**Kick-off: AC servo motor, 1 kW, for feed axes**

Our buyer supplies feed-axis units to a large machine-tool builder and renegotiates its price every year. It needs a second source for the motor on its horizontal axes: 20,000 a year, mid-priced, with cost reviewed each year. No holding brake is wanted.

**Duty**
- 4.77 N m at 2000 rpm continuously in 40 °C air, bolted to a metal plate; 14.3 N m peak; 3000 rpm top speed.
- Smooth running at slow feed.
- 490 N across the shaft at the middle of its usable length and 98 N along it, either way, for 20,000 hours at 2000 rpm.
- Runs from the buyer's 200 to 230 V three-phase drive, which gives 6.5 A continuous and 20 A peak.
- Position feedback of 10,000 counts a turn on 5 V, with rotor position known at power-up.

**Fixed interfaces**
- Flange 130 mm square, pilot 110 h7 and 6 mm high, four 9 mm holes on a 145 mm circle. A hex key must reach the M8 screws from behind.
- Shaft 22 h6, 55 mm long, the outer 47 mm usable; key 8 mm wide and 36 mm long; M6 thread in the end.
- Two size 20 MIL-DTL-5015 receptacles, inserts 18 (power) and 29 (signal), both on one side and square to the shaft.

**Limits**
- 165 mm behind the mounting face; 125 mm from the axis to the receptacles' tips, without plugs; 8 kg.
- Coolant spray and dust: IP65 with plugs on, except at the shaft opening, which must take a standard lip seal as an option.
- The feedback device must be replaceable without drawing the rotor.

**Our shop**
We build and wind motors, with our own machining. The winding machines lay wire with a needle 3 mm wide. We have no clean room for optical work, and final assembly is by hand.

# The design

## What the brief asks of the motor

4.77 N m × 209 rad/s is 1.0 kW. The peak is three times the rated torque, so iron and magnets are sized for the peak and copper for the heat.

The side load acts 31.5 mm in front of the mounting face. With bearing centres 12.5 and 91 mm behind it, the front bearing carries 490 × 122.5 / 78.5 = 765 N and the rear one 275 N. The shaft drives directly; there is no gearing or brake.

## Choosing the layout

| Choice | Taken | Alternative | Why the alternative loses |
|---|---|---|---|
| Winding | 12 coils, each round one tooth | coils spanning a pole | each head spans about 29 mm and crosses other phases: more copper and length |
| Poles | 10 | 8 | 12 slots and 8 poles cog 24 times a turn, coarser than 60 |
| Core | one-piece sheets | separate teeth | fuller slots, but 12 segments to join; the turns needed already fit |
| Frame | extruded housing, two cast shields | housing and flange cast in one | 1.2° of draft over 76 mm leaves 1.6 mm a side to bore out, perhaps into pores |
| Shield screws | eight M6 × 20 | four long through screws | taking off the rear shield would release the front one |
| Feedback | bought encoder with its own bearings | bare disc and detector | needs clean alignment, which we cannot do |

## Torque from 48 mm of iron

The core is 122.2 mm outside, 74 mm in the bore and 48 mm long. The rotor is 72 mm over its band, which leaves 1 mm of air.

Each coil has 36 turns of 0.95 mm wire, four coils in series a phase. At an estimated 0.62 mWb a tooth, 144 × 0.62 mWb × 0.96 × 5 pole pairs × 3/√2 gives 0.91 N m/A. I take 0.85 hot: 5.6 A rated and 16.8 A peak.

A coil side needs 36 × 1.04² = 39 mm² and has 55 mm², beside a 3.2 mm lane for the needle.

Cogging repeats every 6°. The magnets therefore lie in two rows 3° apart, half a period, and are thinner at their edges. One rotor sheet serves both rows: its tab sits 1.5° off a pole, and the second pack is turned over.

## Getting the heat out

Copper loses 3 × 5.6² × 0.48 Ω = 45 W cold. At 7.9 A/mm² the wire works hard, so the core is shrunk straight into aluminium.

The fit is 0.2 mm tight and loses 0.0014 mm a kelvin, so about 0.1 mm remains at 90 °C, or 0.06 mm in the widest bore. A 4 mm spring pin holds the angle as well. At 150 °C the housing's bore grows 0.37 mm, enough for the core to slide in. Cold, the fit strains an even wall to 0.2/122 × 69 GPa = 113 MPa; the stress at the grooves, where 3.1 mm is left, has yet to be worked out against a yield of about 170 MPa.

## Bearings and shaft

The front bearing is a 6205, fixed both ways. Its seat is 0.02 mm tight, but 60 K of warming opens aluminium about 0.03 mm more than steel. A screwed retainer therefore clamps the outer ring.

The rear 6204 slides against a wave spring of 155 N. That exceeds the 98 N thrust, so the shaft stays seated forward.

Thrust adds to the spring at worst: 253 N, or about 0.9 kN equivalent load with the 765 N. With a 14 kN rating, (14/0.9)³ is about 3,760 million turns, or 31,000 h at 2000 rpm.

Bending at the front bearing is 490 × 44 = 21.6 N m, or 14 MPa in 25 mm of C45, low even if the circlip groove's notch trebles it, against a fatigue strength of some 250 MPa. The shaft's size comes from its interfaces, not from strength.

## Pieces and processes

At 20,000 a year, dies and moulds pay.

| Pieces | Material | Process | What it asks of the shape |
|---|---|---|---|
| Housing | 6063-T6 | extruded, sawn, bored, drilled | one section from end to end |
| Two shields, cap, pedestal | A380 | die cast, machined, painted | draft; about 0.6 mm of stock on turned faces |
| 96 stator sheets | M400-50A, 0.5 mm | stamped, insulated, bonded | 12 have wider slots for the insulators' skirts |
| 48 rotor sheets | DC01, 1 mm | stamped, insulated, bonded | tab in the bore |
| Two insulators | PBT-GF30 | moulded | rounded where wire turns |
| Connection ring | FR4 | four-layer board | notch for the leads |
| Shaft | C45 | turned, milled, ground | steps fall away from a 40 mm collar |
| Retainer; two balance rings | DC01; stainless 304 | stamped | flat |
| Cap and pedestal gaskets | NBR | cut on a steel-rule die | flat, 2 mm |

Magnets, bearings, encoder, receptacles, key, O-rings and screws are bought.

## Keeping coolant out

Each shield has a 125 mm spigot with a 1.5 mm O-ring in a groove 1.1 mm deep: 27% squeeze as cut, less once the shrink fit opens the bore. Cap and pedestal seat metal to metal and squeeze their gaskets from 2 to 1.6 mm.

The three retainer screws pass through the front wall and have copper washers. The shaft opening has a 45 mm seat, 8 mm deep, for a 24 × 45 × 7 lip seal.

## Reaching the mounting screws

The body's corners are hollowed to 7.8 mm from each mounting bolt's axis; an M8 socket head needs 6.5 mm. This pushes the shield screws close to the hollows. With draft, only about 1.4 mm remains beside the front clearance holes. As the shrink fit gives the spigots play, screw friction carries side load and torque; preload and this wall need calculating before release.

## Leads and encoder

Three phase leads leave the ring's rear face, pass its notch and go through a grommet in an 8 mm hole into the pedestal. They have 40 mm of slack for soldering. A fourth lead earths the housing under the pedestal.

The encoder gives 2500 lines, or 10,000 counts, and sends commutation signals at power-up. A slotted spring plate holds its body. Its 55 mm harness ends in a keyed plug and cannot reach the turning hub.

## Assembly and service

1. Bond the stack, insulate, wind, solder on the ring and varnish. Shrink the stator in, fit the pin and bring out the leads.
2. Press the front bearing into its shield and screw on the retainer. Press in the balanced rotor, with its rear bearing on, and fit the circlip.
3. Guide this unit into the stator against the magnets' pull; screw it on.
4. Fit the wave spring and rear shield, then the earth lug, pedestal and power receptacle.
5. Fit the encoder, gasket and plug. Hold the rotor with direct current, set the hub to zero by its flats and tighten its screw. Close the cap and press in the key.

An encoder change repeats only step 5, without the key.

## Check against the brief

- **Rated torque in 40 °C air:** to be tested. It depends on the mounting plate, and there is no temperature sensor. First work out the winding's temperature, with 63 W in the copper at 120 °C plus iron loss, and ask the buyer if the drive guards against overload; if not, add a sensor.
- **Peak torque and drive current:** 16.8 A against 20 A and 5.6 A against 6.5 A by calculation; to be tested.
- **3000 rpm:** the winding gives about 165 V between phases at no load, under 200 V; the drop under load must be added, and torque there tested.
- **Smooth slow feed:** to be tested.
- **Shaft loads and life:** bearing fatigue life met at 31,000 h against 20,000 h; grease life isn't shown and must be calculated from the bearing's temperature.
- **Feedback:** met, 10,000 counts on 5 V; at power-up the commutation tracks place the rotor within a 12° sector, enough to start the drive.
- **Interfaces and key access:** nominal sizes met: flange 130 mm, pilot 110 × 6, four 9 mm holes on 145, shaft 22 × 55 with 47 usable, key 8 × 36, M6, inserts 20-18 and 20-29 on one side. The shaft's h6 isn't in the model yet and must be added. Access is met for M8 socket heads without plain washers, which are 16 mm across and would touch the hollows.
- **Length:** met, 147.5 of 165 mm.
- **Axis to receptacle tip:** met, 111.2 of 125 mm.
- **Mass:** met, 7.0 of 8 kg.
- **IP65:** to be tested. Without the optional seal, only the bearing's own seal guards the shaft opening.
- **Lip seal option:** met, 45 × 8 mm seat and 24 mm shaft land.
- **Encoder replacement:** met; four cap screws give access, but resetting zero needs a supply.
- **Needle and clean room:** met, with a 3.2 mm lane for the 3 mm needle and a closed encoder.
- **Hand assembly:** open until the guide for step 3 is designed.
- **Price:** not costed; parts, tooling and labour must be priced at 20,000 a year.

One more point is open: the shrink fit also opens the registers slightly, so the shields centre with a little play, about 0.05 mm by estimate. The registers must be bored after shrinking, or the spigots enlarged. Run-out at the air gap needs measuring on first builds.

design.py (build123d, millimetres) builds the pieces and their assembly, and ends with product, the parts list, where each made piece names the folder of its shop programs. Its other words: bodies: what moves as one, the first standing still; joins: how the copies of a body hold; joints: a tree, each at 0 in the pose drawn; flexible: thin and springy; cables: drawn only; order: each copy with the way it comes from, and how far; show: about six seconds of the product at work; stands: false if it is held, hung or bolted down; mounted: what a wall, door or bench holds; in_place: wound, tied or threaded where it sits; carries: the load of its use; yearly: how many are made in a year; spec: the ratings, loads, sizes and flows of such a product; drives: what moves each axis; tools: tool points with their payload; tolerances: datums, sizes and fits that matter, by piece. Part 1 of 2:

FILE: design.py
"""AC servo motor, 130 mm frame: 1 kW, 4.77 N m at 2000 rpm, 12 slots, 10 poles, optical encoder, no brake.

The pieces on the axis share one frame: Z runs from the mounting face to the rear, X points to the receptacles.
"""
from functools import cache
from math import cos, radians, sin, sqrt, tan

from build123d import *


# Frame
FRAME, FLANGE_T, FLANGE_R = 130, 11.5, 16
BOLT_CIRCLE, BOLT_D = 145, 9
PILOT_D, PILOT_H = 110, 6
SIDE_W, SIDE_R, HOLLOW_R = 87, 4, 7.5  # a side between the hollowed corners
FRONT_JOINT, REAR_JOINT, REAR_FACE, LENGTH = 18, 94, 104, 147.5
TIE_AT = (38.5, -57)  # one of the four shield screws; the others lie a quarter turn on
TIE_SINK_D, TIE_SINK, TIE_SEAT, TIE_SEAT_R, TIE_SHOULDER_R = 11.5, 9, 100, 10, 3
TIE_THREAD, TIE_DRILL = 15, 18
GROOVE_W, GROOVE_DEPTH, GROOVE_FIRST, GROOVE_PITCH, GROOVES = 4, 5, 23, 5.8, 3

# Casting and machining
STOCK, DRAFT, ROOM_DRAFT, CORE_DRAFT, CAST_R = 0.6, 1.5, 1.2, 2.5, 1.5
CHAMFER = 0.5
TAP_DRILL = {3: 2.5, 4: 3.3, 6: 5}
CLEAR = {3: 3.4, 4: 4.5, 6: 6.6}
GASKET_T, GASKET_SET = 2, 1.6  # as cut, and between machined faces: sheet 0.2 under size is still squeezed 0.2

# Front shield
RIM_D, LEDGE_D, LEDGE_Z, TROUGH_Z, HUB_STEP_D, NOSE_D = 101.5, 87, -4, -2, 66.5, 56.5
SEAL_D, SEAL_Z, SEAL_LEAD, SEAL_LEAD_ANGLE = 45, 2, 1, 20  # seat to DIN 3760 for an optional lip seal 24 x 45 x 7
THROAT_D, FRONT_HUB_D, FRONT_WEB, FRONT_SPIGOT_Z = 43, 60, 2, 29.5  # the spigot's end shuts the stator in, and clears the longest stack
SPIGOT_D, ROOM_D = 125, 120  # the same on both shields; spigots and registers are cut to one size, and the stator's shrink fit opens the registers
CHANNEL_R, CHANNEL_W, CHANNEL_DEPTH, CHANNEL_ARC = 9, 3.4, 5.5, 140  # cored round each mounting bolt's seat against sinks, clear of the shield screw's counterbore
RETAINER_CIRCLE, RETAINER_ANGLE, RETAINER_SINK_D = 80, 10, 6.2
RETAINER_SINK_Z, SEAL_WASHER = 4, (6, 3.1, 1)  # a copper washer seals each retainer screw
RIB_T, RIBS, POCKET_WALL, POCKET_FLOOR, POCKET_R, POCKET_ANGLE = 3, 6, 2.5, 6, 1.4, 27
SPIGOT_BAND = [0, 0.04]  # k7
CORD, ORING_GROOVE_W, ORING_GROOVE_DEPTH = 1.5, 2, 1.1
FRONT_ORING_Z, REAR_ORING_Z = 21.5, 91.4

# Rear shield
REAR_BORE, REAR_SPIGOT_Z, REAR_WEB, REAR_HUB_D = 120, 89, 100.5, 56
REGISTER_D, REGISTER_Z, RECESS_D, RECESS_Z, REAR_THROAT_D = 63, 107, 44, 104.5, 16  # the encoder's spring plate stands on the register
CAP_SCREW_CIRCLE, CAP_THREAD, CAP_DRILL, CAP_BOSS_Z, CAP_PAD_D = 83, 8.8, 10.3, 92.5, 8
CAP_SEAT_Z, CAP_SEAT_BORE, CAP_SEAT_D, CAP_SEAT_R, GASKET_PLAY = 103.5, 63.6, 74.4, 3, 0.2  # milled for the cap's gasket

# Bearings: bore, outside, width, outside of the inner ring
FRONT_BEARING, FRONT_BEARING_Z = (25, 52, 15, 33.6), 5  # 6205
REAR_BEARING, REAR_BEARING_Z = (20, 47, 14, 28.6), 84  # 6204
BALL_D = 7.9
JOURNAL_FIT, FRONT_SEAT_FIT, REAR_SEAT_PLAY = 0.01, 0.02, 0.02  # k5; N7, tight; H7, sliding
NIP = 0.2  # the retainer's ears are drawn down this far, so it presses with 750 N on a ring of full width and 300 N on one 0.12 under
RETAINER_Z = FRONT_BEARING_Z + FRONT_BEARING[2]
RETAINER_T, RETAINER_D, RETAINER_BORE, RETAINER_EAR_D = 3, 64, 45, 9
CLIP_T, CLIP_GROOVE_D, CLIP_GROOVE_W = 1.2, 23.9, 1.3  # DIN 471, 25 mm
SPRING_D, SPRING_BORE, SPRING_T, SPRING_FREE, SPRING_DRAWN, WAVES = 46.5, 37, 0.6, 4.3, 2.9, 3  # 86 N/mm

# Stator
SLOTS, STATOR_D, STATOR_BORE = 12, 122, 74
SHRINK_FIT = 0.2  # it loses 0.0014 a kelvin: in a bore at the top of H7, 0.06 is left at 90 C and some up to 135 C
NOTCH_Y, NOTCH_W, NOTCH_FLOOR, DOWEL_D, DOWEL_L, DOWEL_OUT = 15.8, 4.1, 55.6, 4, 10, 1  # a spring pin fills this notch and clocks the core
CORE_Z, SHEET_T, SHEETS, END_SHEETS = 31, 0.5, 96, 6  # the sheets at each end have wider slots, for the insulator's skirts
CORE_L = SHEET_T * SHEETS
CORE_END, CORE_MID = CORE_Z + CORE_L, CORE_Z + CORE_L / 2
TOOTH_W, SHOE_H, SHOE_TIP, SLOT_MOUTH, SLOT_FLOOR, SLOT_R = 12, 3, 1.2, 3.5, 53, 0.3
SLOT_PITCH = 360 / SLOTS
TOOTH_ANGLES = [SLOT_PITCH * (k + 0.5) for k in range(SLOTS)]
LINER_T, LINER_R, LINER_OUT = 0.25, 0.3, 0.5  # one sheet lines each slot from end to end
SKIRT_T, SKIRT_L, SKIRT_PLAY = 0.9, 2.8, 0.1  # they lap behind the liners: 3.5 of creepage from wire to iron
PLATE_T, PLATE_D, PLATE_BORE, CROWN_R = 2, 116, 74.6, 1.5
CHEEK_T, INNER_CHEEK_H, INNER_CHEEK_W, OUTER_CHEEK_H, OUTER_CHEEK_W, WIRE_NOTCH = 1.5, 6, 11.5, 9, 21, 3
POST_CIRCLE, POST_W, POST_H, PIN_D, PIN_L, PIN_SUNK, PIN_HOLE = 111, 4.4, 7, 1.5, 9, 4, 1.6
TURNS, WIRE_D = 36, 0.95  # 1.04 over the enamel; a coil side's 55 mm2 hold 48 turns, and copper fills 27% of the slot
COIL_FROM, COIL_TO, COIL_HEAD, COIL_GAP = 40.5, 52.6, 5.3, 3.2  # the gap passes a winding needle 3 wide
COIL_W = TOOTH_W + 2 * LINER_T  # inside
BOARD_T = 1.6
RING_Z, RING_D, RING_BORE, RING_PIN_HOLE, RING_NOTCH_D = CORE_END + OUTER_CHEEK_H, 117, 68, 1.7, 13  # the leads pass the notch
LEAD_CIRCLE, LEAD_ANGLES, LEAD_HOLE, LEAD_D, LEAD_BEND = 88, {"U": 7.5, "V": 0, "W": -7.5}, 1.5, 1.8, 5.6

# Rotor
POLES, ROTOR_D, ROTOR_BORE, KNURL_FIT = 10, 72, 36, 0.06
ROTOR_SHEET_T, ROW_SHEETS, ROWS, ROW_SKEW = 1, 24, 2, 3  # two rows, half a cogging period apart
ROW_L = ROTOR_SHEET_T * ROW_SHEETS
ROTOR_Z, ROTOR_END = CORE_MID - ROW_L, CORE_MID + ROW_L
MAGNET_BED, MAGNET_W, MAGNET_EDGE, BAND_T, NIB_H = 29, 17, 2.5, 0.3, 0.8
MAGNET_L = 23.5  # shorter than its pack, also with sheets 2% under size
TAB_WAY_W, TAB_WAY_DEPTH, TAB_PLAY = 5, 2, 0.1  # a tab in each sheet's bore runs in a keyway
STACK_HOLE_D, STACK_HOLE_CIRCLE = 4, 47
BALANCE_D, BALANCE_T = 66, 3

# Shaft
SHAFT_D, SHAFT_OUT, SHAFT_USABLE, LAND_D = 22, 55, 47, 24
KEY_W, KEY_H, KEY_L, KEYWAY_DEPTH, KEY_FIT = 8, 7, 36, 4, 0.03  # DIN 6885, keyway P9
TIP_THREAD, TIP_DRILL = 20, 24  # M6
JOURNAL_Z, FRONT_SHOULDER_D, COLLAR_Z, COLLAR_D, REAR_SHOULDER_D = SEAL_Z, 31, 25, 40, 26
NECK_Z, NECK_D, STUB_Z, STUB_D, STUB_END, STUB_THREAD, STUB_DRILL = 98.5, 14, 108, 9, 120, 7.5, 9

# Encoder: a bought hollow-shaft unit with bearings of its own
ENCODER_D, ENCODER_Z, ENCODER_END = 44, 110, 130
HUB_D, HUB_END, HUB_PLAY, HUB_FLATS, HUB_FLAT_L = 14, 134, 0.02, 11, 3.5  # the flats stand out of the body and take a spanner
TETHER_T, TETHER_D, TETHER_BORE, TETHER_EAR_W, TETHER_SWING = 0.3, 40, 26, 8, 15  # its slots turn so many degrees each way
ENCODER_SCREW_CIRCLE, ENCODER_THREAD, ENCODER_DRILL, ENCODER_WASHER = 53, 6, 6.8, (7, 3.2, 0.5)
SOCKET_X, SOCKET_SIZE, SOCKET_PITCH, PLUG_OUT = 17, (4.2, 14.5, 4.2), 1.25, 2.5  # JST GH, 9 ways

# Cap
CAP_Z = CAP_SEAT_Z + GASKET_SET
CAP_D, CAP_DRAFT, CAP_WALL, CAP_RIBS, CAP_RIB_PITCH, CAP_RIB_H, CAP_RIB_R, CAP_RIB_ROOT_R = 68, 1, 2.5, 21, 13.5, 1.9, 1.2, 1.5
CAP_FOOT_D, CAP_FOOT_T, CAP_EAR_D, CAP_PLAY = 76, 3.5, 11, 0.4
CAP_GASKET_W, CAP_GASKET_R = 3, 1  # narrower than its seat, so that the rubber has room to bulge
CAP_GASKET_BORE = CAP_SEAT_D - 2 * (GASKET_PLAY + CAP_GASKET_W)
BOSS_X, BOSS_W, BOSS_R, BOSS_BLEND, SIGNAL_Z = 49, 40, 2.5, 3, 126.5
BOSS_WALL = 8  # keeps the receptacle's screw holes blind

# Pedestal: its Z is the receptacle's axis, its X lies along the motor
POWER_Z, PEDESTAL_L, PEDESTAL_W, PEDESTAL_H, PEDESTAL_R = 72, 40, 46, 21.6, 4.5
FLUTE_X, FLUTE_Y, FLUTE_W, FLUTE_LIP_R, PEDESTAL_FOOT = 11.5, 20.5, 6.4, 0.5, 3.9
FOOT_D = 9  # a round foot under each flute keeps its screw 1.5 d from the outer edge
PEDESTAL_ROOM_D, PEDESTAL_BAY, PEDESTAL_ROOF = 33, (12, 39.5), 4
PEDESTAL_THREAD, PEDESTAL_DRILL = 5.3, 6.1
BED_D, BED_W = 41.6, 17.6  # the gasket's bed between the four feet
BUSH_Z, BUSH_HOLE, BUSH_D, BUSH_BORE, BUSH_L, BUSH_FLANGE_D, EARTH_Y = 83.5, 8, 8.4, 4.2, 4, 9.4, 14.5
LUG_T, LUG_L, LUG_ANGLE, LOCK_T = 0.8, 12, 165, 0.5

# Receptacles: MIL-DTL-5015 box mount, shell size 20, thread 1 1/4-18 UNEF
SHELL_FLANGE, SHELL_FLANGE_T, SHELL_SCREWS, SHELL_L = 38.1, 3.2, 29.4, 22.2
SHELL_THREAD_D, SHELL_PITCH, SHELL_TURNS, SHELL_BORE = 31.75, 25.4 / 18, 11, 26.5
SHELL_BACK_D, SHELL_BACK_L, CUP_L, SHELL_HOLE = 28.5, 8, 4, 29.5
SHELL_THREAD, SHELL_DRILL = 5, 5.8  # blind M3 in cap and pedestal
SHELL_GASKET_T, SHELL_GASKET_SET = 1, 0.8  # as bought, and as the screws squeeze it


def polar(r, angle):
    return r * cos(radians(angle)), r * sin(radians(angle))


def turned(point, angle):
    x, y = point[:2]
    c, s = polar(1, angle)
    return (x * c - y * s, x * s + y * c, *point[2:])


def circle_of(d, count, first=0):
    return [polar(d / 2, first + 360 * k / count) for k in range(count)]


def square_of(a, b):
    return [(a, b), (-a, b), (-a, -b), (a, -b)]


def lean(height, angle):
    return height * tan(radians(angle))


TIES = [turned(TIE_AT, 90 * k) for k in range(4)]
BOLTS = circle_of(BOLT_CIRCLE, 4, 45)
RETAINER_SCREWS = circle_of(RETAINER_CIRCLE, 3, RETAINER_ANGLE)
CAP_SCREWS = circle_of(CAP_SCREW_CIRCLE, 4, 45)
ENCODER_SCREWS = circle_of(ENCODER_SCREW_CIRCLE, 2, 90)
PEDESTAL_SCREWS = square_of(FLUTE_X, FLUTE_Y)
RECEPTACLE_SCREWS = square_of(SHELL_SCREWS / 2, SHELL_SCREWS / 2)
PINS = [polar(POST_CIRCLE / 2, a) for a in TOOTH_ANGLES]
LEAD_PADS = {phase: polar(LEAD_CIRCLE / 2, a) for phase, a in LEAD_ANGLES.items()}
BUSH_AT = (BUSH_Z - POWER_Z, 0)
ROW_ANGLES = [ROW_SKEW / 2, -ROW_SKEW / 2]
STACK_HOLES = circle_of(STACK_HOLE_CIRCLE, POLES, 180 / POLES)
POWER_CONTACTS = {"I": (0, 0), **dict(zip("BCDEFGHA", circle_of(15, 8, 90)))}  # insert 20-18, places
SIGNAL_CONTACTS = {"T": (0, 0), **dict(zip("ABCDEFGHJKL", circle_of(19, 11, 90))), **dict(zip("MNPRS", circle_of(9.6, 5, 90)))}  # insert 20-29, places


def side_plane(x, z):
    """On the receptacles' side, looking out: its X runs to the rear."""
    return Plane((x, 0, z), x_dir=(0, 0, 1), z_dir=(1, 0, 0))


def front_plane(z):
    """Looking forward, with X as it is and Y turned round."""
    return Plane((0, 0, z), x_dir=(1, 0, 0), z_dir=(0, 0, -1))


def outline(points, plane=Plane.XY):
    """A polygon; a third number rounds that corner."""
    area = sum(a[0] * b[1] - b[0] * a[1] for a, b in zip(points, [*points[1:], points[0]]))
    with BuildSketch(plane) as sketch:
        Polygon(*[p[:2] for p in (points if area > 0 else points[::-1])], align=None)
        for x, y, r in (p for p in points if len(p) > 2):
            fillet(sketch.vertices().sort_by_distance((x, y, 0))[0], r)
    return sketch.sketch


def half_section(points):
    """A profile of (radius, z) to revolve."""
    return outline(points, Plane.XZ)


def disc(d, z, places=((0, 0),), plane=Plane.XY):
    with BuildSketch(plane.offset(z)) as sketch:
        with Locations(*places):
            Circle(d / 2)
    return sketch.sketch


def drilled(plane, places, d, depth):
    """Holes that go in behind the plane."""
    extrude(disc(d, 0, places, plane), -depth, mode=Mode.SUBTRACT)


def tapped(plane, places, size, thread, depth):
    drilled(plane, places, TAP_DRILL[size], depth)
    drilled(plane, places, size, thread)


def cone(x, y, z0, z1, d0, d1, mode=Mode.ADD):
    """A drafted boss or cored hole, d0 across at z0 and d1 at z1."""
    if z1 < z0:
        z0, z1, d0, d1 = z1, z0, d1, d0
    with Locations((x, y, z0)):
        Cone(d0 / 2, d1 / 2, z1 - z0, align=(Align.CENTER, Align.CENTER, Align.MIN), mode=mode)


def flipped(places):
    return [(x, -y) for x, y in places]


def frame_outline(z):
    """The square with its corners hollowed for the mounting bolts."""
    a, b = FRAME / 2, SIDE_W / 2
    corner = [(a, b, SIDE_R), (b, b, HOLLOW_R), (b, a, SIDE_R)]
    return outline([turned(p, 90 * k) for k in range(4) for p in corner], Plane.XY.offset(z))


def ear_pockets(z):
    """Triangles that core out a shield's ears from the joint face, between its spigot and the housing's grooves."""
    r, x, (c, s) = SPIGOT_D / 2 + 0.8, FRAME / 2 - GROOVE_DEPTH - 0.1, polar(1, POCKET_ANGLE)
    triangles = [[(x, way * (r - x * c) / s, POCKET_R), (x, way * y, POCKET_R), ((r - y * s) / c, way * y, POCKET_R)]
                 for way, y in ((-1, SIDE_W / 2 - POCKET_WALL), (1, TIE_AT[0] - TIE_SINK_D / 2 - 1.2))]
    return [outline([turned(p, 90 * k) for p in triangle], Plane.XY.offset(z)) for triangle in triangles for k in range(4)]


def rib(angle, r0, r1, root, tip):
    """A drafted radial rib between two heights."""
    slim = RIB_T / 2 - lean(abs(tip - root), DRAFT)
    across = Plane((*polar(r0, angle), 0), x_dir=(*polar(1, angle + 90), 0), z_dir=(*polar(1, angle), 0))
    extrude(outline([(-RIB_T / 2, root), (RIB_T / 2, root), (slim, tip, 0.6), (-slim, tip, 0.6)], across), r1 - r0)


def oring_groove(z):
    r = SPIGOT_D / 2
    floor = r - ORING_GROOVE_DEPTH
    return [(r, z - ORING_GROOVE_W / 2), (floor, z - ORING_GROOVE_W / 2), (floor, z + ORING_GROOVE_W / 2), (r, z + ORING_GROOVE_W / 2)]


# ---------------------------------------------------------------- castings and housing


@cache
def front_casting():
    """The front shield as it leaves the die, with stock on every face that fits."""
    nose, top, hub_top = -PILOT_H - STOCK, FRONT_SPIGOT_Z + STOCK, RETAINER_Z - NIP + STOCK
    room, hub, seat = ROOM_D / 2, FRONT_HUB_D / 2, FRONT_BEARING[1] / 2
    with BuildPart() as part:
        with BuildSketch(Plane.XY.offset(-STOCK)):
            RectangleRounded(FRAME, FRAME, FLANGE_R)
        extrude(amount=FLANGE_T + STOCK, taper=CAP_DRAFT)
        extrude(frame_outline(-STOCK), FRONT_JOINT + 2 * STOCK, taper=CAP_DRAFT)
        cone(0, 0, -STOCK, nose, PILOT_D + 1.4, PILOT_D + 0.8)
        cone(0, 0, FRONT_JOINT, top, SPIGOT_D + 1.4, SPIGOT_D + 0.8)
        # Stepped trough round the nose
        revolve(half_section([(RIM_D / 2 + 0.2, nose), (RIM_D / 2 - 0.1, LEDGE_Z, 0.8), (LEDGE_D / 2 + 0.1, LEDGE_Z), (LEDGE_D / 2 - 0.1, TROUGH_Z, 0.8),
                              (HUB_STEP_D / 2 + 0.1, TROUGH_Z, 0.8), (HUB_STEP_D / 2 - 0.1, LEDGE_Z), (NOSE_D / 2 + 0.1, LEDGE_Z, 0.8), (NOSE_D / 2 - 0.2, nose)]), Axis.Z, mode=Mode.SUBTRACT)
        # Room for the coil ends
        deep = lean(top - FRONT_WEB, ROOM_DRAFT)
        revolve(half_section([(0, top), (0, hub_top), (hub, hub_top), (hub + lean(hub_top - FRONT_WEB, DRAFT), FRONT_WEB, CAST_R), (RIM_D / 2 + 1, FRONT_WEB, CAST_R), (RIM_D / 2 + 4, FRONT_WEB + 1.5, CAST_R),
                              (room - deep, FRONT_WEB + 1.5, CAST_R), (room, top)]), Axis.Z, mode=Mode.SUBTRACT)
        for k in range(RIBS):
            rib(RETAINER_ANGLE + 360 * (k + 0.5) / RIBS, hub - 1, room + 1, FRONT_WEB - 1, FRONT_JOINT - 3)
        for x, y in RETAINER_SCREWS:
            cone(x, y, FRONT_WEB - 1, hub_top, 10, 8.5)
            cone(x, y, hub_top, RETAINER_SINK_Z, CLEAR[3] - 0.2, CLEAR[3] - 1, Mode.SUBTRACT)
            cone(x, y, LEDGE_Z, RETAINER_SINK_Z, RETAINER_SINK_D + 0.5, RETAINER_SINK_D, Mode.SUBTRACT)
        # Cored seal seat and bearing seat
        revolve(half_section([(0, nose), (SEAL_D / 2 - 0.3, nose), (SEAL_D / 2 - 0.8, SEAL_Z - STOCK, 0.8), (THROAT_D / 2 - 0.8, SEAL_Z - STOCK), (THROAT_D / 2 - 0.4, FRONT_BEARING_Z + STOCK),
                              (seat - 0.9, FRONT_BEARING_Z + STOCK, 0.8), (seat - 0.3, hub_top), (0, hub_top)]), Axis.Z, mode=Mode.SUBTRACT)
        for k, (x, y) in enumerate(BOLTS):
            cone(x, y, FLANGE_T, -STOCK, BOLT_D + 0.5, BOLT_D, Mode.SUBTRACT)
            with BuildSketch(Plane.XY.offset(FLANGE_T)):
                SlotArc(Edge.make_circle(CHANNEL_R, Plane((x, y, 0)), 90 * k + 45 - CHANNEL_ARC / 2, 90 * k + 45 + CHANNEL_ARC / 2), CHANNEL_W)
            extrude(amount=-CHANNEL_DEPTH, taper=2 * CORE_DRAFT, mode=Mode.SUBTRACT)
        for x, y in TIES:
            cone(x, y, -STOCK, TIE_SINK - STOCK, TIE_SINK_D - 0.5, TIE_SINK_D - 1.5, Mode.SUBTRACT)
            cone(x, y, FRONT_JOINT + STOCK, TIE_SINK - STOCK, CLEAR[6] - 0.5, CLEAR[6] - 1.5, Mode.SUBTRACT)
        for pocket in ear_pockets(FRONT_JOINT + STOCK):
            extrude(pocket, POCKET_FLOOR - FRONT_JOINT - STOCK, taper=DRAFT, mode=Mode.SUBTRACT)
    return part.part


def front_face_path():
    """Turned from the front: mounting face, pilot (110 h7), nose and seal seat."""
    pilot, seal = PILOT_D / 2, SEAL_D / 2
    return [(FRAME * 0.7, 0), (pilot, 0), (pilot, CHAMFER - PILOT_H), (pilot - CHAMFER, -PILOT_H), (seal + lean(SEAL_LEAD, SEAL_LEAD_ANGLE), -PILOT_H), (seal, SEAL_LEAD - PILOT_H), (seal, SEAL_Z), (THROAT_D / 2, SEAL_Z)]


def front_seat_path():
    """Turned from behind: throat, bearing seat and the faces under the retainer."""
    seat, hub_top = (FRONT_BEARING[1] - FRONT_SEAT_FIT) / 2, RETAINER_Z - NIP
    return [(THROAT_D / 2, FRONT_BEARING_Z), (seat, FRONT_BEARING_Z), (seat, hub_top - CHAMFER), (seat + CHAMFER, hub_top), (RETAINER_CIRCLE / 2 + 6, hub_top)]


def front_spigot_path():
    r = SPIGOT_D / 2
    return [(r - 0.5, FRONT_SPIGOT_Z), (r, FRONT_SPIGOT_Z - 1), (r, FRONT_JOINT), (FRAME * 0.7, FRONT_JOINT)]


def make_front_shield():
    seat, spigot, far = front_seat_path(), front_spigot_path(), FRAME * 0.7
    with BuildPart() as part:
        add(front_casting())
        revolve(half_section([(0, -2 * PILOT_H), (far, -2 * PILOT_H), *front_face_path(), *seat, (seat[-1][0], FRONT_SPIGOT_Z), *spigot, (far, CORE_MID), (0, CORE_MID)]), Axis.Z, mode=Mode.SUBTRACT)
        revolve(half_section(oring_groove(FRONT_ORING_Z)), Axis.Z, mode=Mode.SUBTRACT)
        drilled(front_plane(0), flipped(TIES), TIE_SINK_D, TIE_SINK)
        drilled(front_plane(0), flipped(TIES), CLEAR[6], FRONT_JOINT)
        drilled(front_plane(0), flipped(RETAINER_SCREWS), CLEAR[3], RETAINER_Z)
    return part.part


@cache
def housing_section():
    """The extruded section. The receptacles' side lacks its inner grooves, where the pedestal seals."""
    with BuildSketch() as sketch:
        add(frame_outline(0))
        for side in range(4):
            for k in range(0 if side else 1, GROOVES):
                for way in (1, -1):
                    with Locations(Rot(0, 0, 90 * side) * Pos(FRAME / 2, way * (GROOVE_FIRST + k * GROOVE_PITCH))):
                        SlotOverall(2 * GROOVE_DEPTH, GROOVE_W, mode=Mode.SUBTRACT)
        fillet([v for v in sketch.vertices() if abs(max(abs(v.X), abs(v.Y)) - FRAME / 2) < 1e-6 and min(abs(v.X), abs(v.Y)) < SIDE_W / 2 - SIDE_R - 1], 0.5)
        Circle(REAR_BORE / 2 - STOCK, mode=Mode.SUBTRACT)
    return sketch.sketch


def housing_bore_path():
    """A register at each end, which leads its O-ring in; between them the stator's seat and shoulder."""
    register, seat, shoulder = SPIGOT_D / 2, STATOR_D / 2, REAR_BORE / 2
    front, rear = CORE_Z - 0.3, REAR_SPIGOT_Z - 0.5
    return [(register + 0.4, FRONT_JOINT), (register, FRONT_JOINT + 1), (register, front), (seat + CORE_Z - front, front), (seat, CORE_Z), (seat, CORE_END), (shoulder, CORE_END),
            (shoulder, rear), (register, rear), (register, REAR_JOINT - 0.8), (register + 0.4, REAR_JOINT)]


def make_housing():
    side = side_plane(FRAME / 2, POWER_Z)
    with BuildPart() as part:
        extrude(housing_section().moved(Pos(0, 0, FRONT_JOINT)), REAR_JOINT - FRONT_JOINT)
        revolve(half_section([(0, FRONT_JOINT), *housing_bore_path(), (0, REAR_JOINT)]), Axis.Z, mode=Mode.SUBTRACT)
        tapped(front_plane(FRONT_JOINT), flipped(TIES), 6, TIE_THREAD, TIE_DRILL)
        tapped(Plane.XY.offset(REAR_JOINT), TIES, 6, TIE_THREAD, TIE_DRILL)
        tapped(side, PEDESTAL_SCREWS, 3, PEDESTAL_THREAD, PEDESTAL_DRILL)
        drilled(side, [(0, EARTH_Y)], 4, 8)  # M4 for the earth lug
        drilled(side, [BUSH_AT], BUSH_HOLE, 8)  # the way for the phase leads
        drilled(side, [(0, -NOTCH_Y)], DOWEL_D, 8)  # for the stator's pin
    return part.part


@cache
def rear_casting():
    """The rear shield as it leaves the die."""
    joint, lip, hub_top, top = REAR_JOINT - STOCK, REAR_SPIGOT_Z - STOCK, REAR_BEARING_Z - STOCK, REGISTER_Z + STOCK
    room, hub, seat = ROOM_D / 2, REAR_HUB_D / 2, REAR_BEARING[1] / 2
    with BuildPart() as part:
        extrude(frame_outline(joint), REAR_FACE - joint, taper=DRAFT)
        # Lowered seats for the shield screws
        (x, y), far = TIE_AT, FRAME * 0.6
        seat_outline = [(x - TIE_SEAT_R, y + TIE_SEAT_R, TIE_SEAT_R), (x - TIE_SEAT_R, -far), (far, -far), (far, y + TIE_SEAT_R)]
        for k in range(4):
            extrude(outline([turned(p, 90 * k) for p in seat_outline], Plane.XY.offset(REAR_FACE)), TIE_SEAT - REAR_FACE, taper=25, mode=Mode.SUBTRACT)
        for z, r in ((REAR_FACE, TIE_SHOULDER_R), (TIE_SEAT, CAST_R)):
            slopes = [f for f in part.faces() if abs(f.normal_at().Z - sin(radians(25))) < 0.01]
            fillet([e for f in slopes for e in f.edges() if abs(e.center().Z - z) < 1e-4], r)
        cone(0, 0, joint, lip, SPIGOT_D + 1.4, SPIGOT_D + 0.8)
        cone(0, 0, REAR_FACE, top, REGISTER_D, REGISTER_D - 0.2)
        cone(0, 0, top, RECESS_Z, RECESS_D, RECESS_D - 1, Mode.SUBTRACT)
        # Room for the connection ring, and the bearing's hub in it
        deep = lean(REAR_WEB - lip, CORE_DRAFT)
        revolve(half_section([(0, lip), (room, lip), (room - deep, REAR_WEB, 3.5), (0, REAR_WEB)]), Axis.Z, mode=Mode.SUBTRACT)
        revolve(half_section([(0, hub_top), (hub, hub_top), (hub + 0.8, REAR_WEB, CAST_R), (hub + 4, REAR_WEB), (hub + 4, REAR_WEB + 1), (0, REAR_WEB + 1)]), Axis.Z)
        for k in range(1, 8):  # none where the phase leads arch
            rib(45 * k, hub - 1, room + 1, REAR_WEB + 1, REAR_JOINT)
        for x, y in CAP_SCREWS:
            cone(x, y, REAR_WEB + 1, CAP_BOSS_Z, 9.5, 8.5)
            cone(x, y, REAR_FACE, CAP_Z + STOCK, CAP_PAD_D, CAP_PAD_D - 0.2)  # the cap seats on these pads, which set its gasket's squeeze and earth it
            cone(x, y, CAP_Z + STOCK, CAP_Z + STOCK - CAP_THREAD, TAP_DRILL[4] - 0.2, TAP_DRILL[4] - 0.8, Mode.SUBTRACT)
        revolve(half_section([(0, hub_top), (seat - 0.3, hub_top), (seat - 1, REAR_WEB - STOCK, 0.8), (REAR_THROAT_D / 2 - 0.3, REAR_WEB - STOCK), (REAR_THROAT_D / 2 - 0.8, top), (0, top)]), Axis.Z, mode=Mode.SUBTRACT)
        for x, y in TIES:
            cone(x, y, TIE_SEAT, joint, CLEAR[6] - 0.5, CLEAR[6] - 1.4, Mode.SUBTRACT)
        for pocket in ear_pockets(joint):
            extrude(-pocket.face(), TIE_SEAT - POCKET_WALL + 0.5 - joint, dir=(0, 0, 1), taper=CORE_DRAFT, mode=Mode.SUBTRACT)
    return part.part


def rear_spigot_path():
    r = SPIGOT_D / 2
    return [(FRAME * 0.7, REAR_JOINT), (r, REAR_JOINT), (r, REAR_SPIGOT_Z + 0.7), (r - 0.4, REAR_SPIGOT_Z)]


def rear_seat_path():
    """The outer ring slides in this bore against the wave spring."""
    seat = (REAR_BEARING[1] + REAR_SEAT_PLAY) / 2
    return [(REAR_HUB_D / 2 + 2, REAR_BEARING_Z), (seat + CHAMFER, REAR_BEARING_Z), (seat, REAR_BEARING_Z + CHAMFER), (seat, REAR_WEB), (REAR_THROAT_D / 2, REAR_WEB)]


def rear_register_path():
    """The face for the encoder's spring plate, and the lead-in of the cap's register."""
    r = REGISTER_D / 2
    return [(REAR_THROAT_D / 2, REGISTER_Z), (r - CHAMFER, REGISTER_Z), (r + CHAMFER, REGISTER_Z - 2 * CHAMFER)]


def cap_seat_outline(z, play=0):
    """Round the register and under the cap's boss, inside the four pads."""
    with BuildSketch(Plane.XY.offset(z)) as sketch:
        Circle(CAP_SEAT_D / 2 - play)
        RectangleRounded(BOSS_X - play, BOSS_W + 2 - 2 * play, CAP_SEAT_R, align=(Align.MIN, Align.CENTER))
        Circle(CAP_SEAT_BORE / 2 + play, mode=Mode.SUBTRACT)
    return sketch.sketch


def make_rear_shield():
    seat, register, far = rear_seat_path(), rear_register_path(), FRAME * 0.7
    with BuildPart() as part:
        add(rear_casting())
        revolve(half_section([(0, CORE_END), (far, CORE_END), *rear_spigot_path(), (ROOM_D / 2 - 2, REAR_SPIGOT_Z), (ROOM_D / 2 - 2, REAR_BEARING_Z), *seat[1:], *register,
                              (register[-1][0], STUB_END), (0, STUB_END)]), Axis.Z, mode=Mode.SUBTRACT)
        revolve(half_section(oring_groove(REAR_ORING_Z)), Axis.Z, mode=Mode.SUBTRACT)
        extrude(cap_seat_outline(CAP_SEAT_Z), REAR_FACE - CAP_SEAT_Z, mode=Mode.SUBTRACT)
        extrude(disc(CAP_PAD_D + 2, CAP_Z, CAP_SCREWS), STOCK, mode=Mode.SUBTRACT)  # the pads are spot-faced with the seat
        drilled(Plane.XY.offset(TIE_SEAT), TIES, CLEAR[6], TIE_SEAT - REAR_JOINT)
        tapped(Plane.XY.offset(CAP_Z), CAP_SCREWS, 4, CAP_THREAD, CAP_DRILL)
        tapped(Plane.XY.offset(REGISTER_Z), ENCODER_SCREWS, 3, ENCODER_THREAD, ENCODER_DRILL)
    return part.part


def cap_foot_outline(z):
    with BuildSketch(Plane.XY.offset(z)) as sketch:
        Circle(CAP_FOOT_D / 2)
        with PolarLocations(CAP_SCREW_CIRCLE / 2 - 3, 4, 45):
            SlotCenterToCenter(6, CAP_EAR_D)
        Rectangle(BOSS_X, BOSS_W + 2, align=(Align.MIN, Align.CENTER))
        fillet([v for v in sketch.vertices() if abs(sqrt(v.X**2 + v.Y**2) - CAP_FOOT_D / 2) < 1e-6], 1)
    return sketch.sketch


def cap_room():
    """The inside of cap and boss."""
    base, r = CAP_Z - STOCK, (REGISTER_D + CAP_PLAY) / 2
    with BuildPart() as part:
        with BuildSketch(Plane.XY.offset(base)) as sketch:
            Circle(r)
            Rectangle(BOSS_X - BOSS_WALL + 0.5, BOSS_W - 2 * CAP_WALL, align=(Align.MIN, Align.CENTER))
            fillet([v for v in sketch.vertices() if abs(v.Y) > 1], 3)
        extrude(amount=LENGTH - CAP_WALL - base, taper=DRAFT)
        fillet(part.faces().sort_by(Axis.Z)[-1].edges(), CAST_R)
    return part.part


def drum_outline(z, grow):
    """The cap's ribbed section, larger by grow than at its closed end."""
    r, tip, root = CAP_D / 2 + grow, CAP_RIB_R + grow, CAP_RIB_ROOT_R - grow
    centre = CAP_D / 2 + CAP_RIB_H - CAP_RIB_R
    # Each root's arc touches both the drum and the rib's round tip
    x = ((r + root) ** 2 - (tip + root) ** 2 + centre**2) / (2 * centre)
    hub = Vector(x, sqrt((r + root) ** 2 - x * x))
    foot, flank = hub.normalized() * r, hub + (Vector(centre, 0) - hub).normalized() * root
    angles = [180 + CAP_RIB_PITCH * (k - CAP_RIBS // 2) for k in range(CAP_RIBS)]
    # A blend leaves the drum and runs into each side of the boss
    blend = BOSS_BLEND - grow
    y = (BOSS_W + grow) / 2 + blend - 0.05
    pivot = Vector(sqrt((r + blend) ** 2 - y * y), y)
    leave, arrive = pivot.normalized() * r, pivot - Vector(0, blend)
    inside = arrive + Vector(BOSS_WALL, -BOSS_WALL)
    with BuildSketch(Plane.XY.offset(z)) as sketch:
        with BuildLine():
            for a, b in zip(angles, [*angles[1:], angles[0] + 360]):
                left, right = [turned((flank.X, way * flank.Y), a) for way in (-1, 1)]
                RadiusArc(turned((foot.X, -foot.Y), a), left, root)
                ThreePointArc(left, polar(centre + tip, a), right)
                RadiusArc(right, turned((foot.X, foot.Y), a), root)
                if a != angles[-1]:
                    ThreePointArc(turned((foot.X, foot.Y), a), polar(r, (a + b) / 2), turned((foot.X, -foot.Y), b))
            for way in (1, -1):
                start, on_drum, on_boss = [(p[0], way * p[1]) for p in (turned((foot.X, -foot.Y), angles[0]), tuple(leave), tuple(arrive))]
                RadiusArc(start, on_drum, way * r)
                RadiusArc(on_drum, on_boss, -way * blend)
                RadiusArc(on_boss, (inside.X, way * inside.Y), way * BOSS_WALL)
            Line((inside.X, -inside.Y), inside)
        make_face()
    return sketch.sketch


@cache
def cap_casting():
    base = CAP_Z - STOCK
    grow = lean(LENGTH - base, CAP_DRAFT)
    with BuildPart() as foot:  # drafted all round, but for the end that the slide forms
        extrude(cap_foot_outline(base), CAP_FOOT_T + STOCK)
        draft((foot.faces() - foot.faces().filter_by(Plane.XY)).sort_by(Axis.X)[:-1], Plane.XY.offset(base), DRAFT)
    with BuildPart() as part:
        # Ribbed drum
        extrude(drum_outline(base, grow), LENGTH - base, taper=CAP_DRAFT)
        # Boss for the signal receptacle
        w = BOSS_W / 2
        extrude(outline([(-w - grow / 2, base), (w + grow / 2, base), (w - grow / 2, LENGTH, BOSS_R), (grow / 2 - w, LENGTH, BOSS_R)], Plane.YZ), BOSS_X)
        add(foot.part)
        add(cap_room(), mode=Mode.SUBTRACT)
        with Locations(side_plane(BOSS_X, SIGNAL_Z)):
            Cone(SHELL_HOLE / 2, SHELL_HOLE / 2 + 0.6, BOSS_WALL + 2, align=(Align.CENTER, Align.CENTER, Align.MAX), mode=Mode.SUBTRACT)
    return part.part


def make_encoder_cap():
    with BuildPart() as part:
        add(cap_casting())
        split(bisect_by=Plane.XY.offset(CAP_Z))
        drilled(Plane.XY.offset(CAP_Z + CAP_FOOT_T), CAP_SCREWS, CLEAR[4], CAP_FOOT_T)
        tapped(side_plane(BOSS_X, SIGNAL_Z), RECEPTACLE_SCREWS, 3, SHELL_THREAD, SHELL_DRILL)
    return part.part


def pedestal_room_outline(z):
    """Round under the receptacle, with bays between the flutes; one takes the earth screw."""
    with BuildSketch(Plane.XY.offset(z)) as sketch:
        Circle(PEDESTAL_ROOM_D / 2)
        Rectangle(*PEDESTAL_BAY)
        fillet([v for v in sketch.vertices() if abs(v.Y) > 1], 2)
    return sketch.sketch


def bed_outline(play=0):
    """The corners outside it are feet that seat on the housing: they set the gasket's squeeze and earth the pedestal."""
    with BuildSketch() as sketch:
        Circle((BED_D - play) / 2)
        Rectangle(BED_W - play, PEDESTAL_W + FOOT_D)
    return sketch.sketch


@cache
def pedestal_casting():
    base = -GASKET_SET - STOCK
    with BuildPart() as part:
        with BuildSketch(Plane.XY.offset(base)):
            RectangleRounded(PEDESTAL_L, PEDESTAL_W, PEDESTAL_R)
        extrude(amount=PEDESTAL_H - base, taper=DRAFT)
        for x, y in PEDESTAL_SCREWS:  # flutes for the screws
            with BuildSketch(Plane.XY.offset(PEDESTAL_H)):
                with Locations((x, y + (3 if y > 0 else -3))):
                    SlotCenterToCenter(6, FLUTE_W + 2 * lean(PEDESTAL_H - PEDESTAL_FOOT, DRAFT), rotation=90)
            extrude(amount=PEDESTAL_FOOT - PEDESTAL_H, taper=DRAFT, mode=Mode.SUBTRACT)
        fillet([e for e in part.edges() if abs(e.center().Z - (PEDESTAL_FOOT + PEDESTAL_H) / 2) < 0.01 and abs(e.center().Y) > FLUTE_Y + 1], FLUTE_LIP_R)
        for x, y in PEDESTAL_SCREWS:
            cone(x, y, base, PEDESTAL_FOOT, FOOT_D + 2 * lean(PEDESTAL_FOOT - base, DRAFT), FOOT_D)
        extrude(pedestal_room_outline(base), PEDESTAL_H - PEDESTAL_ROOF - base, taper=CORE_DRAFT, mode=Mode.SUBTRACT)
        cone(0, 0, PEDESTAL_H - PEDESTAL_ROOF, PEDESTAL_H, SHELL_HOLE + 0.6, SHELL_HOLE, Mode.SUBTRACT)
    return part.part


def make_pedestal():
    with BuildPart() as part:
        add(pedestal_casting())
        split(bisect_by=Plane.XY.offset(-GASKET_SET))
        extrude(bed_outline(), -GASKET_SET, mode=Mode.SUBTRACT)
        drilled(Plane.XY.offset(PEDESTAL_FOOT), PEDESTAL_SCREWS, CLEAR[3], PEDESTAL_FOOT + GASKET_SET)
        tapped(Plane.XY.offset(PEDESTAL_H), RECEPTACLE_SCREWS, 3, SHELL_THREAD, SHELL_DRILL)
    return part.part


def make_cap_gasket():
    """A band along the outer edge of its seat, inside the pads that the cap is screwed to. The ring runs on across the boss and keeps it in shape."""
    rim, inset = CAP_SEAT_D / 2 - GASKET_PLAY, GASKET_PLAY + CAP_GASKET_W
    with BuildPart() as part:
        extrude(cap_seat_outline(0, GASKET_PLAY), GASKET_T)
        drilled(Plane.XY.offset(GASKET_T), [(0, 0)], CAP_GASKET_BORE, GASKET_T)
        with BuildSketch() as window:  # under the boss
            Rectangle(BOSS_X - inset, BOSS_W + 2 - 2 * inset, align=(Align.MIN, Align.CENTER))
            Circle(rim, mode=Mode.SUBTRACT)
            fillet(window.vertices(), CAP_GASKET_R)
        extrude(amount=GASKET_T, mode=Mode.SUBTRACT)
    return part.part


def make_pedestal_gasket():
    """Lies between the feet; the screws stand outside it."""
    with BuildPart() as part:
        with BuildSketch():
            RectangleRounded(PEDESTAL_L, PEDESTAL_W, PEDESTAL_R)
            add(pedestal_room_outline(0), mode=Mode.SUBTRACT)
            add(bed_outline(0.3), mode=Mode.INTERSECT)
        extrude(amount=GASKET_T)
    return part.part


def make_retainer():
    with BuildPart() as part:
        with BuildSketch() as sketch:
            Circle(RETAINER_D / 2)
            with PolarLocations(RETAINER_CIRCLE / 2 - 6, 3):
                SlotCenterToCenter(12, RETAINER_EAR_D)
            fillet([v for v in sketch.vertices() if abs(sqrt(v.X**2 + v.Y**2) - RETAINER_D / 2) < 1e-6], 4)
            Circle(RETAINER_BORE / 2, mode=Mode.SUBTRACT)
        extrude(amount=RETAINER_T)
        drilled(Plane.XY.offset(RETAINER_T), circle_of(RETAINER_CIRCLE, 3), 3, RETAINER_T)  # M3 through
    return part.part


# ---------------------------------------------------------------- stator


def slot_wall():
    """The iron round the slot that lies on +X, from one shoe's tip to the other's."""
    half, tip = SLOT_PITCH / 2, STATOR_BORE / 2 + SHOE_TIP
    flank = [turned((u, TOOTH_W / 2), -half) for u in (STATOR_BORE / 2 + SHOE_H, SLOT_FLOOR)]
    side = [(tip, -SLOT_MOUTH / 2), *flank]
    return [*side, (SLOT_FLOOR / cos(radians(half)), 0), *flipped(side)[::-1]]


def slot_line(wider=0):
    """The slot with its mouth, open to the bore."""
    inside = STATOR_BORE / 2 - 1
    return beside([(inside, -SLOT_MOUTH / 2), *slot_wall(), (inside, SLOT_MOUTH / 2)], -wider)


def slot_outline(wider=0):
    return [(*p, SLOT_R) if k in (3, 5) else p for k, p in enumerate(slot_line(wider))]


def beside(points, gap):
    """A line of straights, moved to its left by gap."""
    ways = [(Vector(*b) - Vector(*a)).normalized() for a, b in zip(points, points[1:])]
    lefts = [Vector(-w.Y, w.X) for w in ways]
    moved = [Vector(*p) + (m + n) * (gap / (1 + m.dot(n))) for p, m, n in zip(points, [lefts[0], *lefts], [*lefts, lefts[-1]])]
    return [(p.X, p.Y) for p in moved]


def notch_outline():
    y0, y1, out = NOTCH_Y - NOTCH_W / 2, NOTCH_Y + NOTCH_W / 2, STATOR_D / 2
    return [(out, y0), (out, y1), (NOTCH_FLOOR, y1, SLOT_R), (NOTCH_FLOOR, y0, SLOT_R)]


def stator_sheet(wider):
    with BuildPart() as part:
        with BuildSketch():
            Circle((STATOR_D + SHRINK_FIT) / 2)
            Circle(STATOR_BORE / 2, mode=Mode.SUBTRACT)
            slot = outline(slot_outline(wider))
            with PolarLocations(0, SLOTS):
                add(slot, mode=Mode.SUBTRACT)
            add(outline(notch_outline()), mode=Mode.SUBTRACT)
        extrude(amount=SHEET_T)
    return part.part


def make_stator_lamination():
    return stator_sheet(0)


def make_end_lamination():
    return stator_sheet(SKIRT_T + SKIRT_PLAY)


def make_slot_liner():
    """A creased sheet that lies on the slot's iron from one shoe's tip to the other's."""
    outer, inner = ([line[0], *[(*p, r) for p in line[1:-1]], line[-1]] for line, r in ((slot_wall(), LINER_R + LINER_T), (beside(slot_wall(), LINER_T), LINER_R)))
    with BuildPart() as part:
        extrude(outline(outer + inner[::-1]), CORE_L + 2 * LINER_OUT)
    return part.part


def make_insulator():
    """Lies on the core's end at z = 0; its skirts reach into the end sheets' slots, flush with the iron beyond."""
    with BuildPart() as skirt:
        extrude(outline(slot_wall() + beside(slot_wall(), -SKIRT_T)[::-1]), -SKIRT_L)
    with BuildPart() as edges:  # what is rounded off a tooth's end, where the wire turns
        with BuildSketch(Plane.YZ.offset(COIL_FROM)):
            with Locations((0, PLATE_T)):
                Rectangle(TOOTH_W + 2, 2 * CROWN_R)
            RectangleRounded(TOOTH_W, 2 * PLATE_T, CROWN_R, mode=Mode.SUBTRACT)
        extrude(amount=SLOT_FLOOR - COIL_FROM)
    with BuildPart() as tooth:  # cheeks that keep the coil in, and the terminal's post
        with BuildSketch(Plane.XY.offset(PLATE_T)):
            with Locations((COIL_FROM - CHEEK_T / 2, 0)):
                Rectangle(CHEEK_T, INNER_CHEEK_W)
        extrude(amount=INNER_CHEEK_H - PLATE_T, taper=CAP_DRAFT)
        with BuildSketch(Plane.XY.offset(PLATE_T)):
            with Locations(*[(SLOT_FLOOR + CHEEK_T / 2 + 0.1, way * (OUTER_CHEEK_W + WIRE_NOTCH) / 4) for way in (1, -1)]):
                Rectangle(CHEEK_T, (OUTER_CHEEK_W - WIRE_NOTCH) / 2)
        extrude(amount=OUTER_CHEEK_H - PLATE_T, taper=CAP_DRAFT)
        with BuildSketch(Plane.XY.offset(PLATE_T)):
            with Locations((POST_CIRCLE / 2, 0)):
                Rectangle(POST_W, POST_W)
        extrude(amount=POST_H - PLATE_T, taper=CAP_DRAFT)
        drilled(Plane.XY.offset(POST_H), [(POST_CIRCLE / 2, 0)], PIN_HOLE, PIN_SUNK)
    with BuildPart() as part:
        with BuildSketch():
            Circle(PLATE_D / 2)
            Circle(PLATE_BORE / 2, mode=Mode.SUBTRACT)
            window = outline(slot_line())
            with PolarLocations(0, SLOTS):
                add(window, mode=Mode.SUBTRACT)
        extrude(amount=PLATE_T)
        with PolarLocations(0, SLOTS):
            add(skirt.part)
        with PolarLocations(0, SLOTS, SLOT_PITCH / 2):
            add(edges.part, mode=Mode.SUBTRACT)
            add(tooth.part)
    return part.part


def coil_build(u):
    """The room for turns in the slot at this distance from the axis, up to the needle's lane."""
    return lean(u, SLOT_PITCH / 2) - COIL_GAP / 2 / cos(radians(SLOT_PITCH / 2)) - COIL_W / 2


def make_coil():
    """The turns round a tooth that lies on +X, as one body that fills their room."""
    h = CORE_L + 2 * PLATE_T
    with BuildPart() as part:
        for u, head in ((COIL_FROM, coil_build(COIL_FROM)), (COIL_TO, COIL_HEAD)):
            with BuildSketch(Plane.YZ.offset(u)):
                RectangleRounded(COIL_W + 2 * coil_build(u), h + 2 * head, head + CROWN_R)
        loft(ruled=True)
        with BuildSketch(Plane.YZ):
            RectangleRounded(COIL_W, h, CROWN_R)
        extrude(amount=SLOT_FLOOR, mode=Mode.SUBTRACT)
    return part.part


def make_connection_ring():
    top = Plane.XY.offset(BOARD_T)
    with BuildPart() as part:
        extrude(disc(RING_D, 0), BOARD_T)
        drilled(top, [(0, 0)], RING_BORE, BOARD_T)
        drilled(top, [(RING_D / 2, 0)], RING_NOTCH_D, BOARD_T)
        drilled(top, PINS, RING_PIN_HOLE, BOARD_T)
        drilled(top, list(LEAD_PADS.values()), LEAD_HOLE, BOARD_T)
    return part.part


# ---------------------------------------------------------------- rotor


def shaft_steps():
    """Each diameter from the tip to the rear, with the z at which it ends."""
    return [(SHAFT_D, SHAFT_USABLE - SHAFT_OUT), (LAND_D, JOURNAL_Z), (FRONT_BEARING[0] + JOURNAL_FIT, RETAINER_Z), (FRONT_SHOULDER_D, COLLAR_Z), (COLLAR_D, ROTOR_Z - BALANCE_T),
            (ROTOR_BORE + KNURL_FIT, ROTOR_END + BALANCE_T + CHAMFER), (REAR_SHOULDER_D, REAR_BEARING_Z), (REAR_BEARING[0] + JOURNAL_FIT, NECK_Z), (NECK_D, STUB_Z), (STUB_D, STUB_END)]


def shaft_path(stock={}):
    """The shaft's outline, with a lead-in at each outer corner; stock is what stays on a diameter for grinding."""
    steps, z0, path = shaft_steps(), -SHAFT_OUT, []
    for before, (d, z1), after in zip([0, *(s[0] for s in steps)], steps, [*(s[0] for s in steps[1:]), 0]):
        more = stock.get(d, 0)
        r = d / 2 + more
        c0, c1 = (min(CHAMFER + more, (d - other) / 2) for other in (before, after))
        path += [(r - c0, z0), (r, z0 + c0)] if d > before else [(r, z0)]
        path += [(r, z1 - c1), (r - c1, z1)] if d > after else [(r, z1)]
        z0 = z1
    return [p for p, q in zip(path, [*path[1:], (0, 0)]) if abs(p[0] - q[0]) + abs(p[1] - q[1]) > 0.01]

def make_shaft():
    """Both keyways look to -X and are open at one end. The rotor's seat is knurled straight and drawn plain."""
    with BuildPart() as part:
        revolve(half_section([(0, -SHAFT_OUT), *shaft_path(), (0, STUB_END)]), Axis.Z)
        with BuildSketch(Plane.XY.offset(FRONT_BEARING_Z - CLIP_GROOVE_W)):
            Circle(FRONT_BEARING[0] / 2 + 1)
            Circle(CLIP_GROOVE_D / 2, mode=Mode.SUBTRACT)
        extrude(amount=CLIP_GROOVE_W, mode=Mode.SUBTRACT)
        with BuildSketch(Plane((KEYWAY_DEPTH - SHAFT_D / 2, 0, -SHAFT_OUT), x_dir=(0, 0, 1), z_dir=(-1, 0, 0))):
            SlotOverall(2 * KEY_L - KEY_FIT, KEY_W - KEY_FIT)
        extrude(amount=KEYWAY_DEPTH, mode=Mode.SUBTRACT)
        with BuildSketch(Plane((TAB_WAY_DEPTH - ROTOR_BORE / 2, 0, REAR_BEARING_Z), x_dir=(0, 0, 1), z_dir=(-1, 0, 0))):
            with Locations(((ROTOR_Z - REAR_BEARING_Z) / 2, 0)):
                SlotCenterToCenter(REAR_BEARING_Z - ROTOR_Z, TAB_WAY_W)
        extrude(amount=2 * TAB_WAY_DEPTH, mode=Mode.SUBTRACT)
        tapped(front_plane(-SHAFT_OUT), [(0, 0)], 6, TIP_THREAD, TIP_DRILL)
        tapped(Plane.XY.offset(STUB_END), [(0, 0)], 3, STUB_THREAD, STUB_DRILL)
    return part.part


def rotor_outline():
    """Ten beds for the magnets, with a nib between each two."""
    w = MAGNET_W / 2 + 0.1
    bed = [(MAGNET_BED + NIB_H, -w), (MAGNET_BED, -w), (MAGNET_BED, w), (MAGNET_BED + NIB_H, w)]
    return [turned(p, 360 * k / POLES) for k in range(POLES) for p in bed]


def make_rotor_lamination():
    """The tab lies half the skew off a pole, so the second pack is the first turned over."""
    top = Plane.XY.offset(ROTOR_SHEET_T)
    with BuildPart() as part:
        extrude(outline(rotor_outline()), ROTOR_SHEET_T)
        drilled(top, [(0, 0)], ROTOR_BORE, ROTOR_SHEET_T)
        drilled(top, STACK_HOLES, STACK_HOLE_D, ROTOR_SHEET_T)
        with BuildSketch():
            with PolarLocations(ROTOR_BORE / 2 - TAB_WAY_DEPTH + 3 * TAB_PLAY, 1, 180 - ROW_SKEW / 2):
                RectangleRounded(2 * TAB_WAY_DEPTH, TAB_WAY_W - TAB_PLAY, 0.5, align=(Align.MIN, Align.CENTER))
        extrude(amount=ROTOR_SHEET_T)
    return part.part


def make_magnet():
    """Loaf-shaped: thin at its edges, against cogging."""
    w, edge = MAGNET_W / 2, MAGNET_BED + MAGNET_EDGE
    with BuildPart() as part:
        with BuildSketch():
            with BuildLine():
                Polyline((edge, w), (MAGNET_BED, w), (MAGNET_BED, -w), (edge, -w))
                ThreePointArc((edge, -w), (ROTOR_D / 2 - BAND_T, 0), (edge, w))
            make_face()
        extrude(amount=MAGNET_L)
    return part.part


def ring(outside, bore, height):
    with BuildPart() as part:
        with BuildSketch():
            Circle(outside / 2)
            Circle(bore / 2, mode=Mode.SUBTRACT)
        extrude(amount=height)
    return part.part


def make_magnet_band():
    """Wound taut over the crowns of one row."""
    rise = ROTOR_D / 2 - BAND_T - MAGNET_BED - MAGNET_EDGE
    crown = ((MAGNET_W / 2) ** 2 + rise**2) / (2 * rise)
    with BuildPart() as part:
        for over, mode in ((crown + BAND_T, Mode.ADD), (crown, Mode.SUBTRACT)):
            with BuildSketch():
                RegularPolygon(ROTOR_D / 2 - BAND_T - crown, POLES)
                offset(amount=over)
            extrude(amount=MAGNET_L, mode=mode)
    return part.part


def make_balance_ring():
    return ring(BALANCE_D, ROTOR_BORE, BALANCE_T)


# ---------------------------------------------------------------- bought parts

UP = (Align.CENTER, Align.CENTER, Align.MIN)
DOWN = (Align.CENTER, Align.CENTER, Align.MAX)


def hub_path():
    r, z = HUB_D / 2, (ENCODER_Z + ENCODER_END) / 2
    return [(r, STUB_Z), (r, z - 3), (r + 4, z - 3), (r + 4, z + 3), (r, z + 3), (r, HUB_END)]


def make_encoder_hub():
    """The encoder's moving part. Its centre screw clamps it to the shaft's shoulder."""
    bore, floor = (STUB_D + HUB_PLAY) / 2, STUB_END + 0.5
    with BuildPart() as part:
        revolve(half_section([(bore + CHAMFER, STUB_Z), *hub_path(), (CLEAR[3] / 2, HUB_END), (CLEAR[3] / 2, floor), (bore, floor), (bore, STUB_Z + CHAMFER)]), Axis.Z)
        with Locations(*[(way * (HUB_FLATS + 4) / 2, 0, HUB_END) for way in (1, -1)]):
            Box(4, HUB_D, HUB_FLAT_L, align=DOWN, mode=Mode.SUBTRACT)
    return part.part


def make_encoder_body():
    """The encoder's fixed part, with its socket, which opens toward +X. The spring plate is fast to it on X and to the shield on Y,
    so it holds the angle and follows the shaft's end play and run-out."""
    a, b, h = SOCKET_SIZE
    with BuildPart() as part:
        extrude(disc(ENCODER_D, ENCODER_Z), ENCODER_END - ENCODER_Z)
        chamfer(part.edges().filter_by(GeomType.CIRCLE), CHAMFER)
        revolve(half_section([(0, STUB_Z), *beside(hub_path(), -0.05), (0, HUB_END)]), Axis.Z, mode=Mode.SUBTRACT)
        extrude(disc(5, ENCODER_Z, circle_of((TETHER_D + TETHER_BORE) / 2, 2)), REGISTER_Z + TETHER_T - ENCODER_Z)
        with BuildSketch(Plane.XY.offset(REGISTER_Z)):
            Circle(TETHER_D / 2)
            Rectangle(2 * TETHER_EAR_W, ENCODER_SCREW_CIRCLE - TETHER_EAR_W / 2)
            Circle(TETHER_BORE / 2, mode=Mode.SUBTRACT)
            for angle in (90, 270):
                arc = Edge.make_circle(ENCODER_SCREW_CIRCLE / 2, Plane.XY, angle - TETHER_SWING, angle + TETHER_SWING)
                SlotArc(arc, TETHER_EAR_W)
                SlotArc(arc, CLEAR[3], mode=Mode.SUBTRACT)
        extrude(amount=TETHER_T)
        with Locations((SOCKET_X, 0, ENCODER_END)):
            Box(a, b, h, align=UP)
            with Locations((0.6, 0, 0.6)):
                Box(a, b - 1.4, h - 1.2, align=UP, mode=Mode.SUBTRACT)
    return part.part


def make_encoder_plug():
    a, b, h = SOCKET_SIZE
    with BuildPart() as part:
        with Locations((0.6 - a / 2, 0, 0.6)):
            Box(a - 0.6 + PLUG_OUT, b - 1.4, h - 1.2, align=(Align.MIN, Align.CENTER, Align.MIN))
        with Locations((a / 2, 0, h - 0.6)):  # latch
            Box(PLUG_OUT, 5, 1, align=(Align.MIN, Align.CENTER, Align.MIN))
    return part.part


def receptacle(contacts, pin_d):
    """Its flange lies on z = 0; pins in the threaded barrel, solder cups behind."""
    crest, root = SHELL_THREAD_D / 2, SHELL_THREAD_D / 2 - 0.6 * SHELL_PITCH
    start, face = SHELL_L - 0.8 - SHELL_TURNS * SHELL_PITCH, 8
    thread = [(r, start + (k + f) * SHELL_PITCH) for k in range(SHELL_TURNS) for r, f in ((root, 0), (root, 0.15), (crest, 0.5), (crest, 0.65))]
    with BuildPart() as part:
        with BuildSketch():
            RectangleRounded(SHELL_FLANGE, SHELL_FLANGE, (SHELL_FLANGE - SHELL_SCREWS) / 2)
        extrude(amount=SHELL_FLANGE_T)
        revolve(half_section([(0, -SHELL_BACK_L), (SHELL_BACK_D / 2, -SHELL_BACK_L), (SHELL_BACK_D / 2, 1), (root, 1), *thread, (root, SHELL_L - 0.8), (root, SHELL_L - 0.4), (root - 0.4, SHELL_L),
                              (SHELL_BORE / 2, SHELL_L), (SHELL_BORE / 2, face), (0, face)]), Axis.Z)
        with Locations((SHELL_BORE / 2, 0, face)):  # key
            Box(3, 2.4, SHELL_L - face - 1.5, align=UP)
        extrude(disc(pin_d, face, list(contacts.values())), 8)
        extrude(disc(pin_d + 1, -SHELL_BACK_L, list(contacts.values())), -CUP_L)
        drilled(Plane.XY.offset(SHELL_FLANGE_T), RECEPTACLE_SCREWS, 3.2, SHELL_FLANGE_T)
    return part.part


def make_power_receptacle():
    return receptacle(POWER_CONTACTS, 2.4)


def make_signal_receptacle():
    return receptacle(SIGNAL_CONTACTS, 1.6)


def make_receptacle_gasket():
    with BuildPart() as part:
        with BuildSketch():
            RectangleRounded(SHELL_FLANGE, SHELL_FLANGE, (SHELL_FLANGE - SHELL_SCREWS) / 2)
        extrude(amount=SHELL_GASKET_T)
        drilled(Plane.XY.offset(SHELL_GASKET_T), [(0, 0)], SHELL_BACK_D + 0.3, SHELL_GASKET_T)
        drilled(Plane.XY.offset(SHELL_GASKET_T), RECEPTACLE_SCREWS, 3.2, SHELL_GASKET_T)
    return part.part


def make_earth_lug():
    """The crimp barrel points along +Y."""
    with BuildPart() as part:
        with BuildSketch():
            Circle(4)
            Rectangle(3, LUG_L, align=(Align.CENTER, Align.MIN))
            Circle(2.15, mode=Mode.SUBTRACT)
        extrude(amount=LUG_T)
        with BuildSketch(Plane.XZ.offset(-LUG_L)):
            with Locations((0, 1.9)):
                Circle(1.8)
        extrude(amount=6)
    return part.part


def make_key():
    """Lies along +X from the shaft's tip; one end is round."""
    with BuildPart() as part:
        with BuildSketch():
            SlotOverall(2 * KEY_L, KEY_W)
            split(bisect_by=Plane.YZ)
        extrude(amount=KEY_H)
        chamfer(part.faces().sort_by(Axis.Z)[-1].edges(), 0.3)
    return part.part
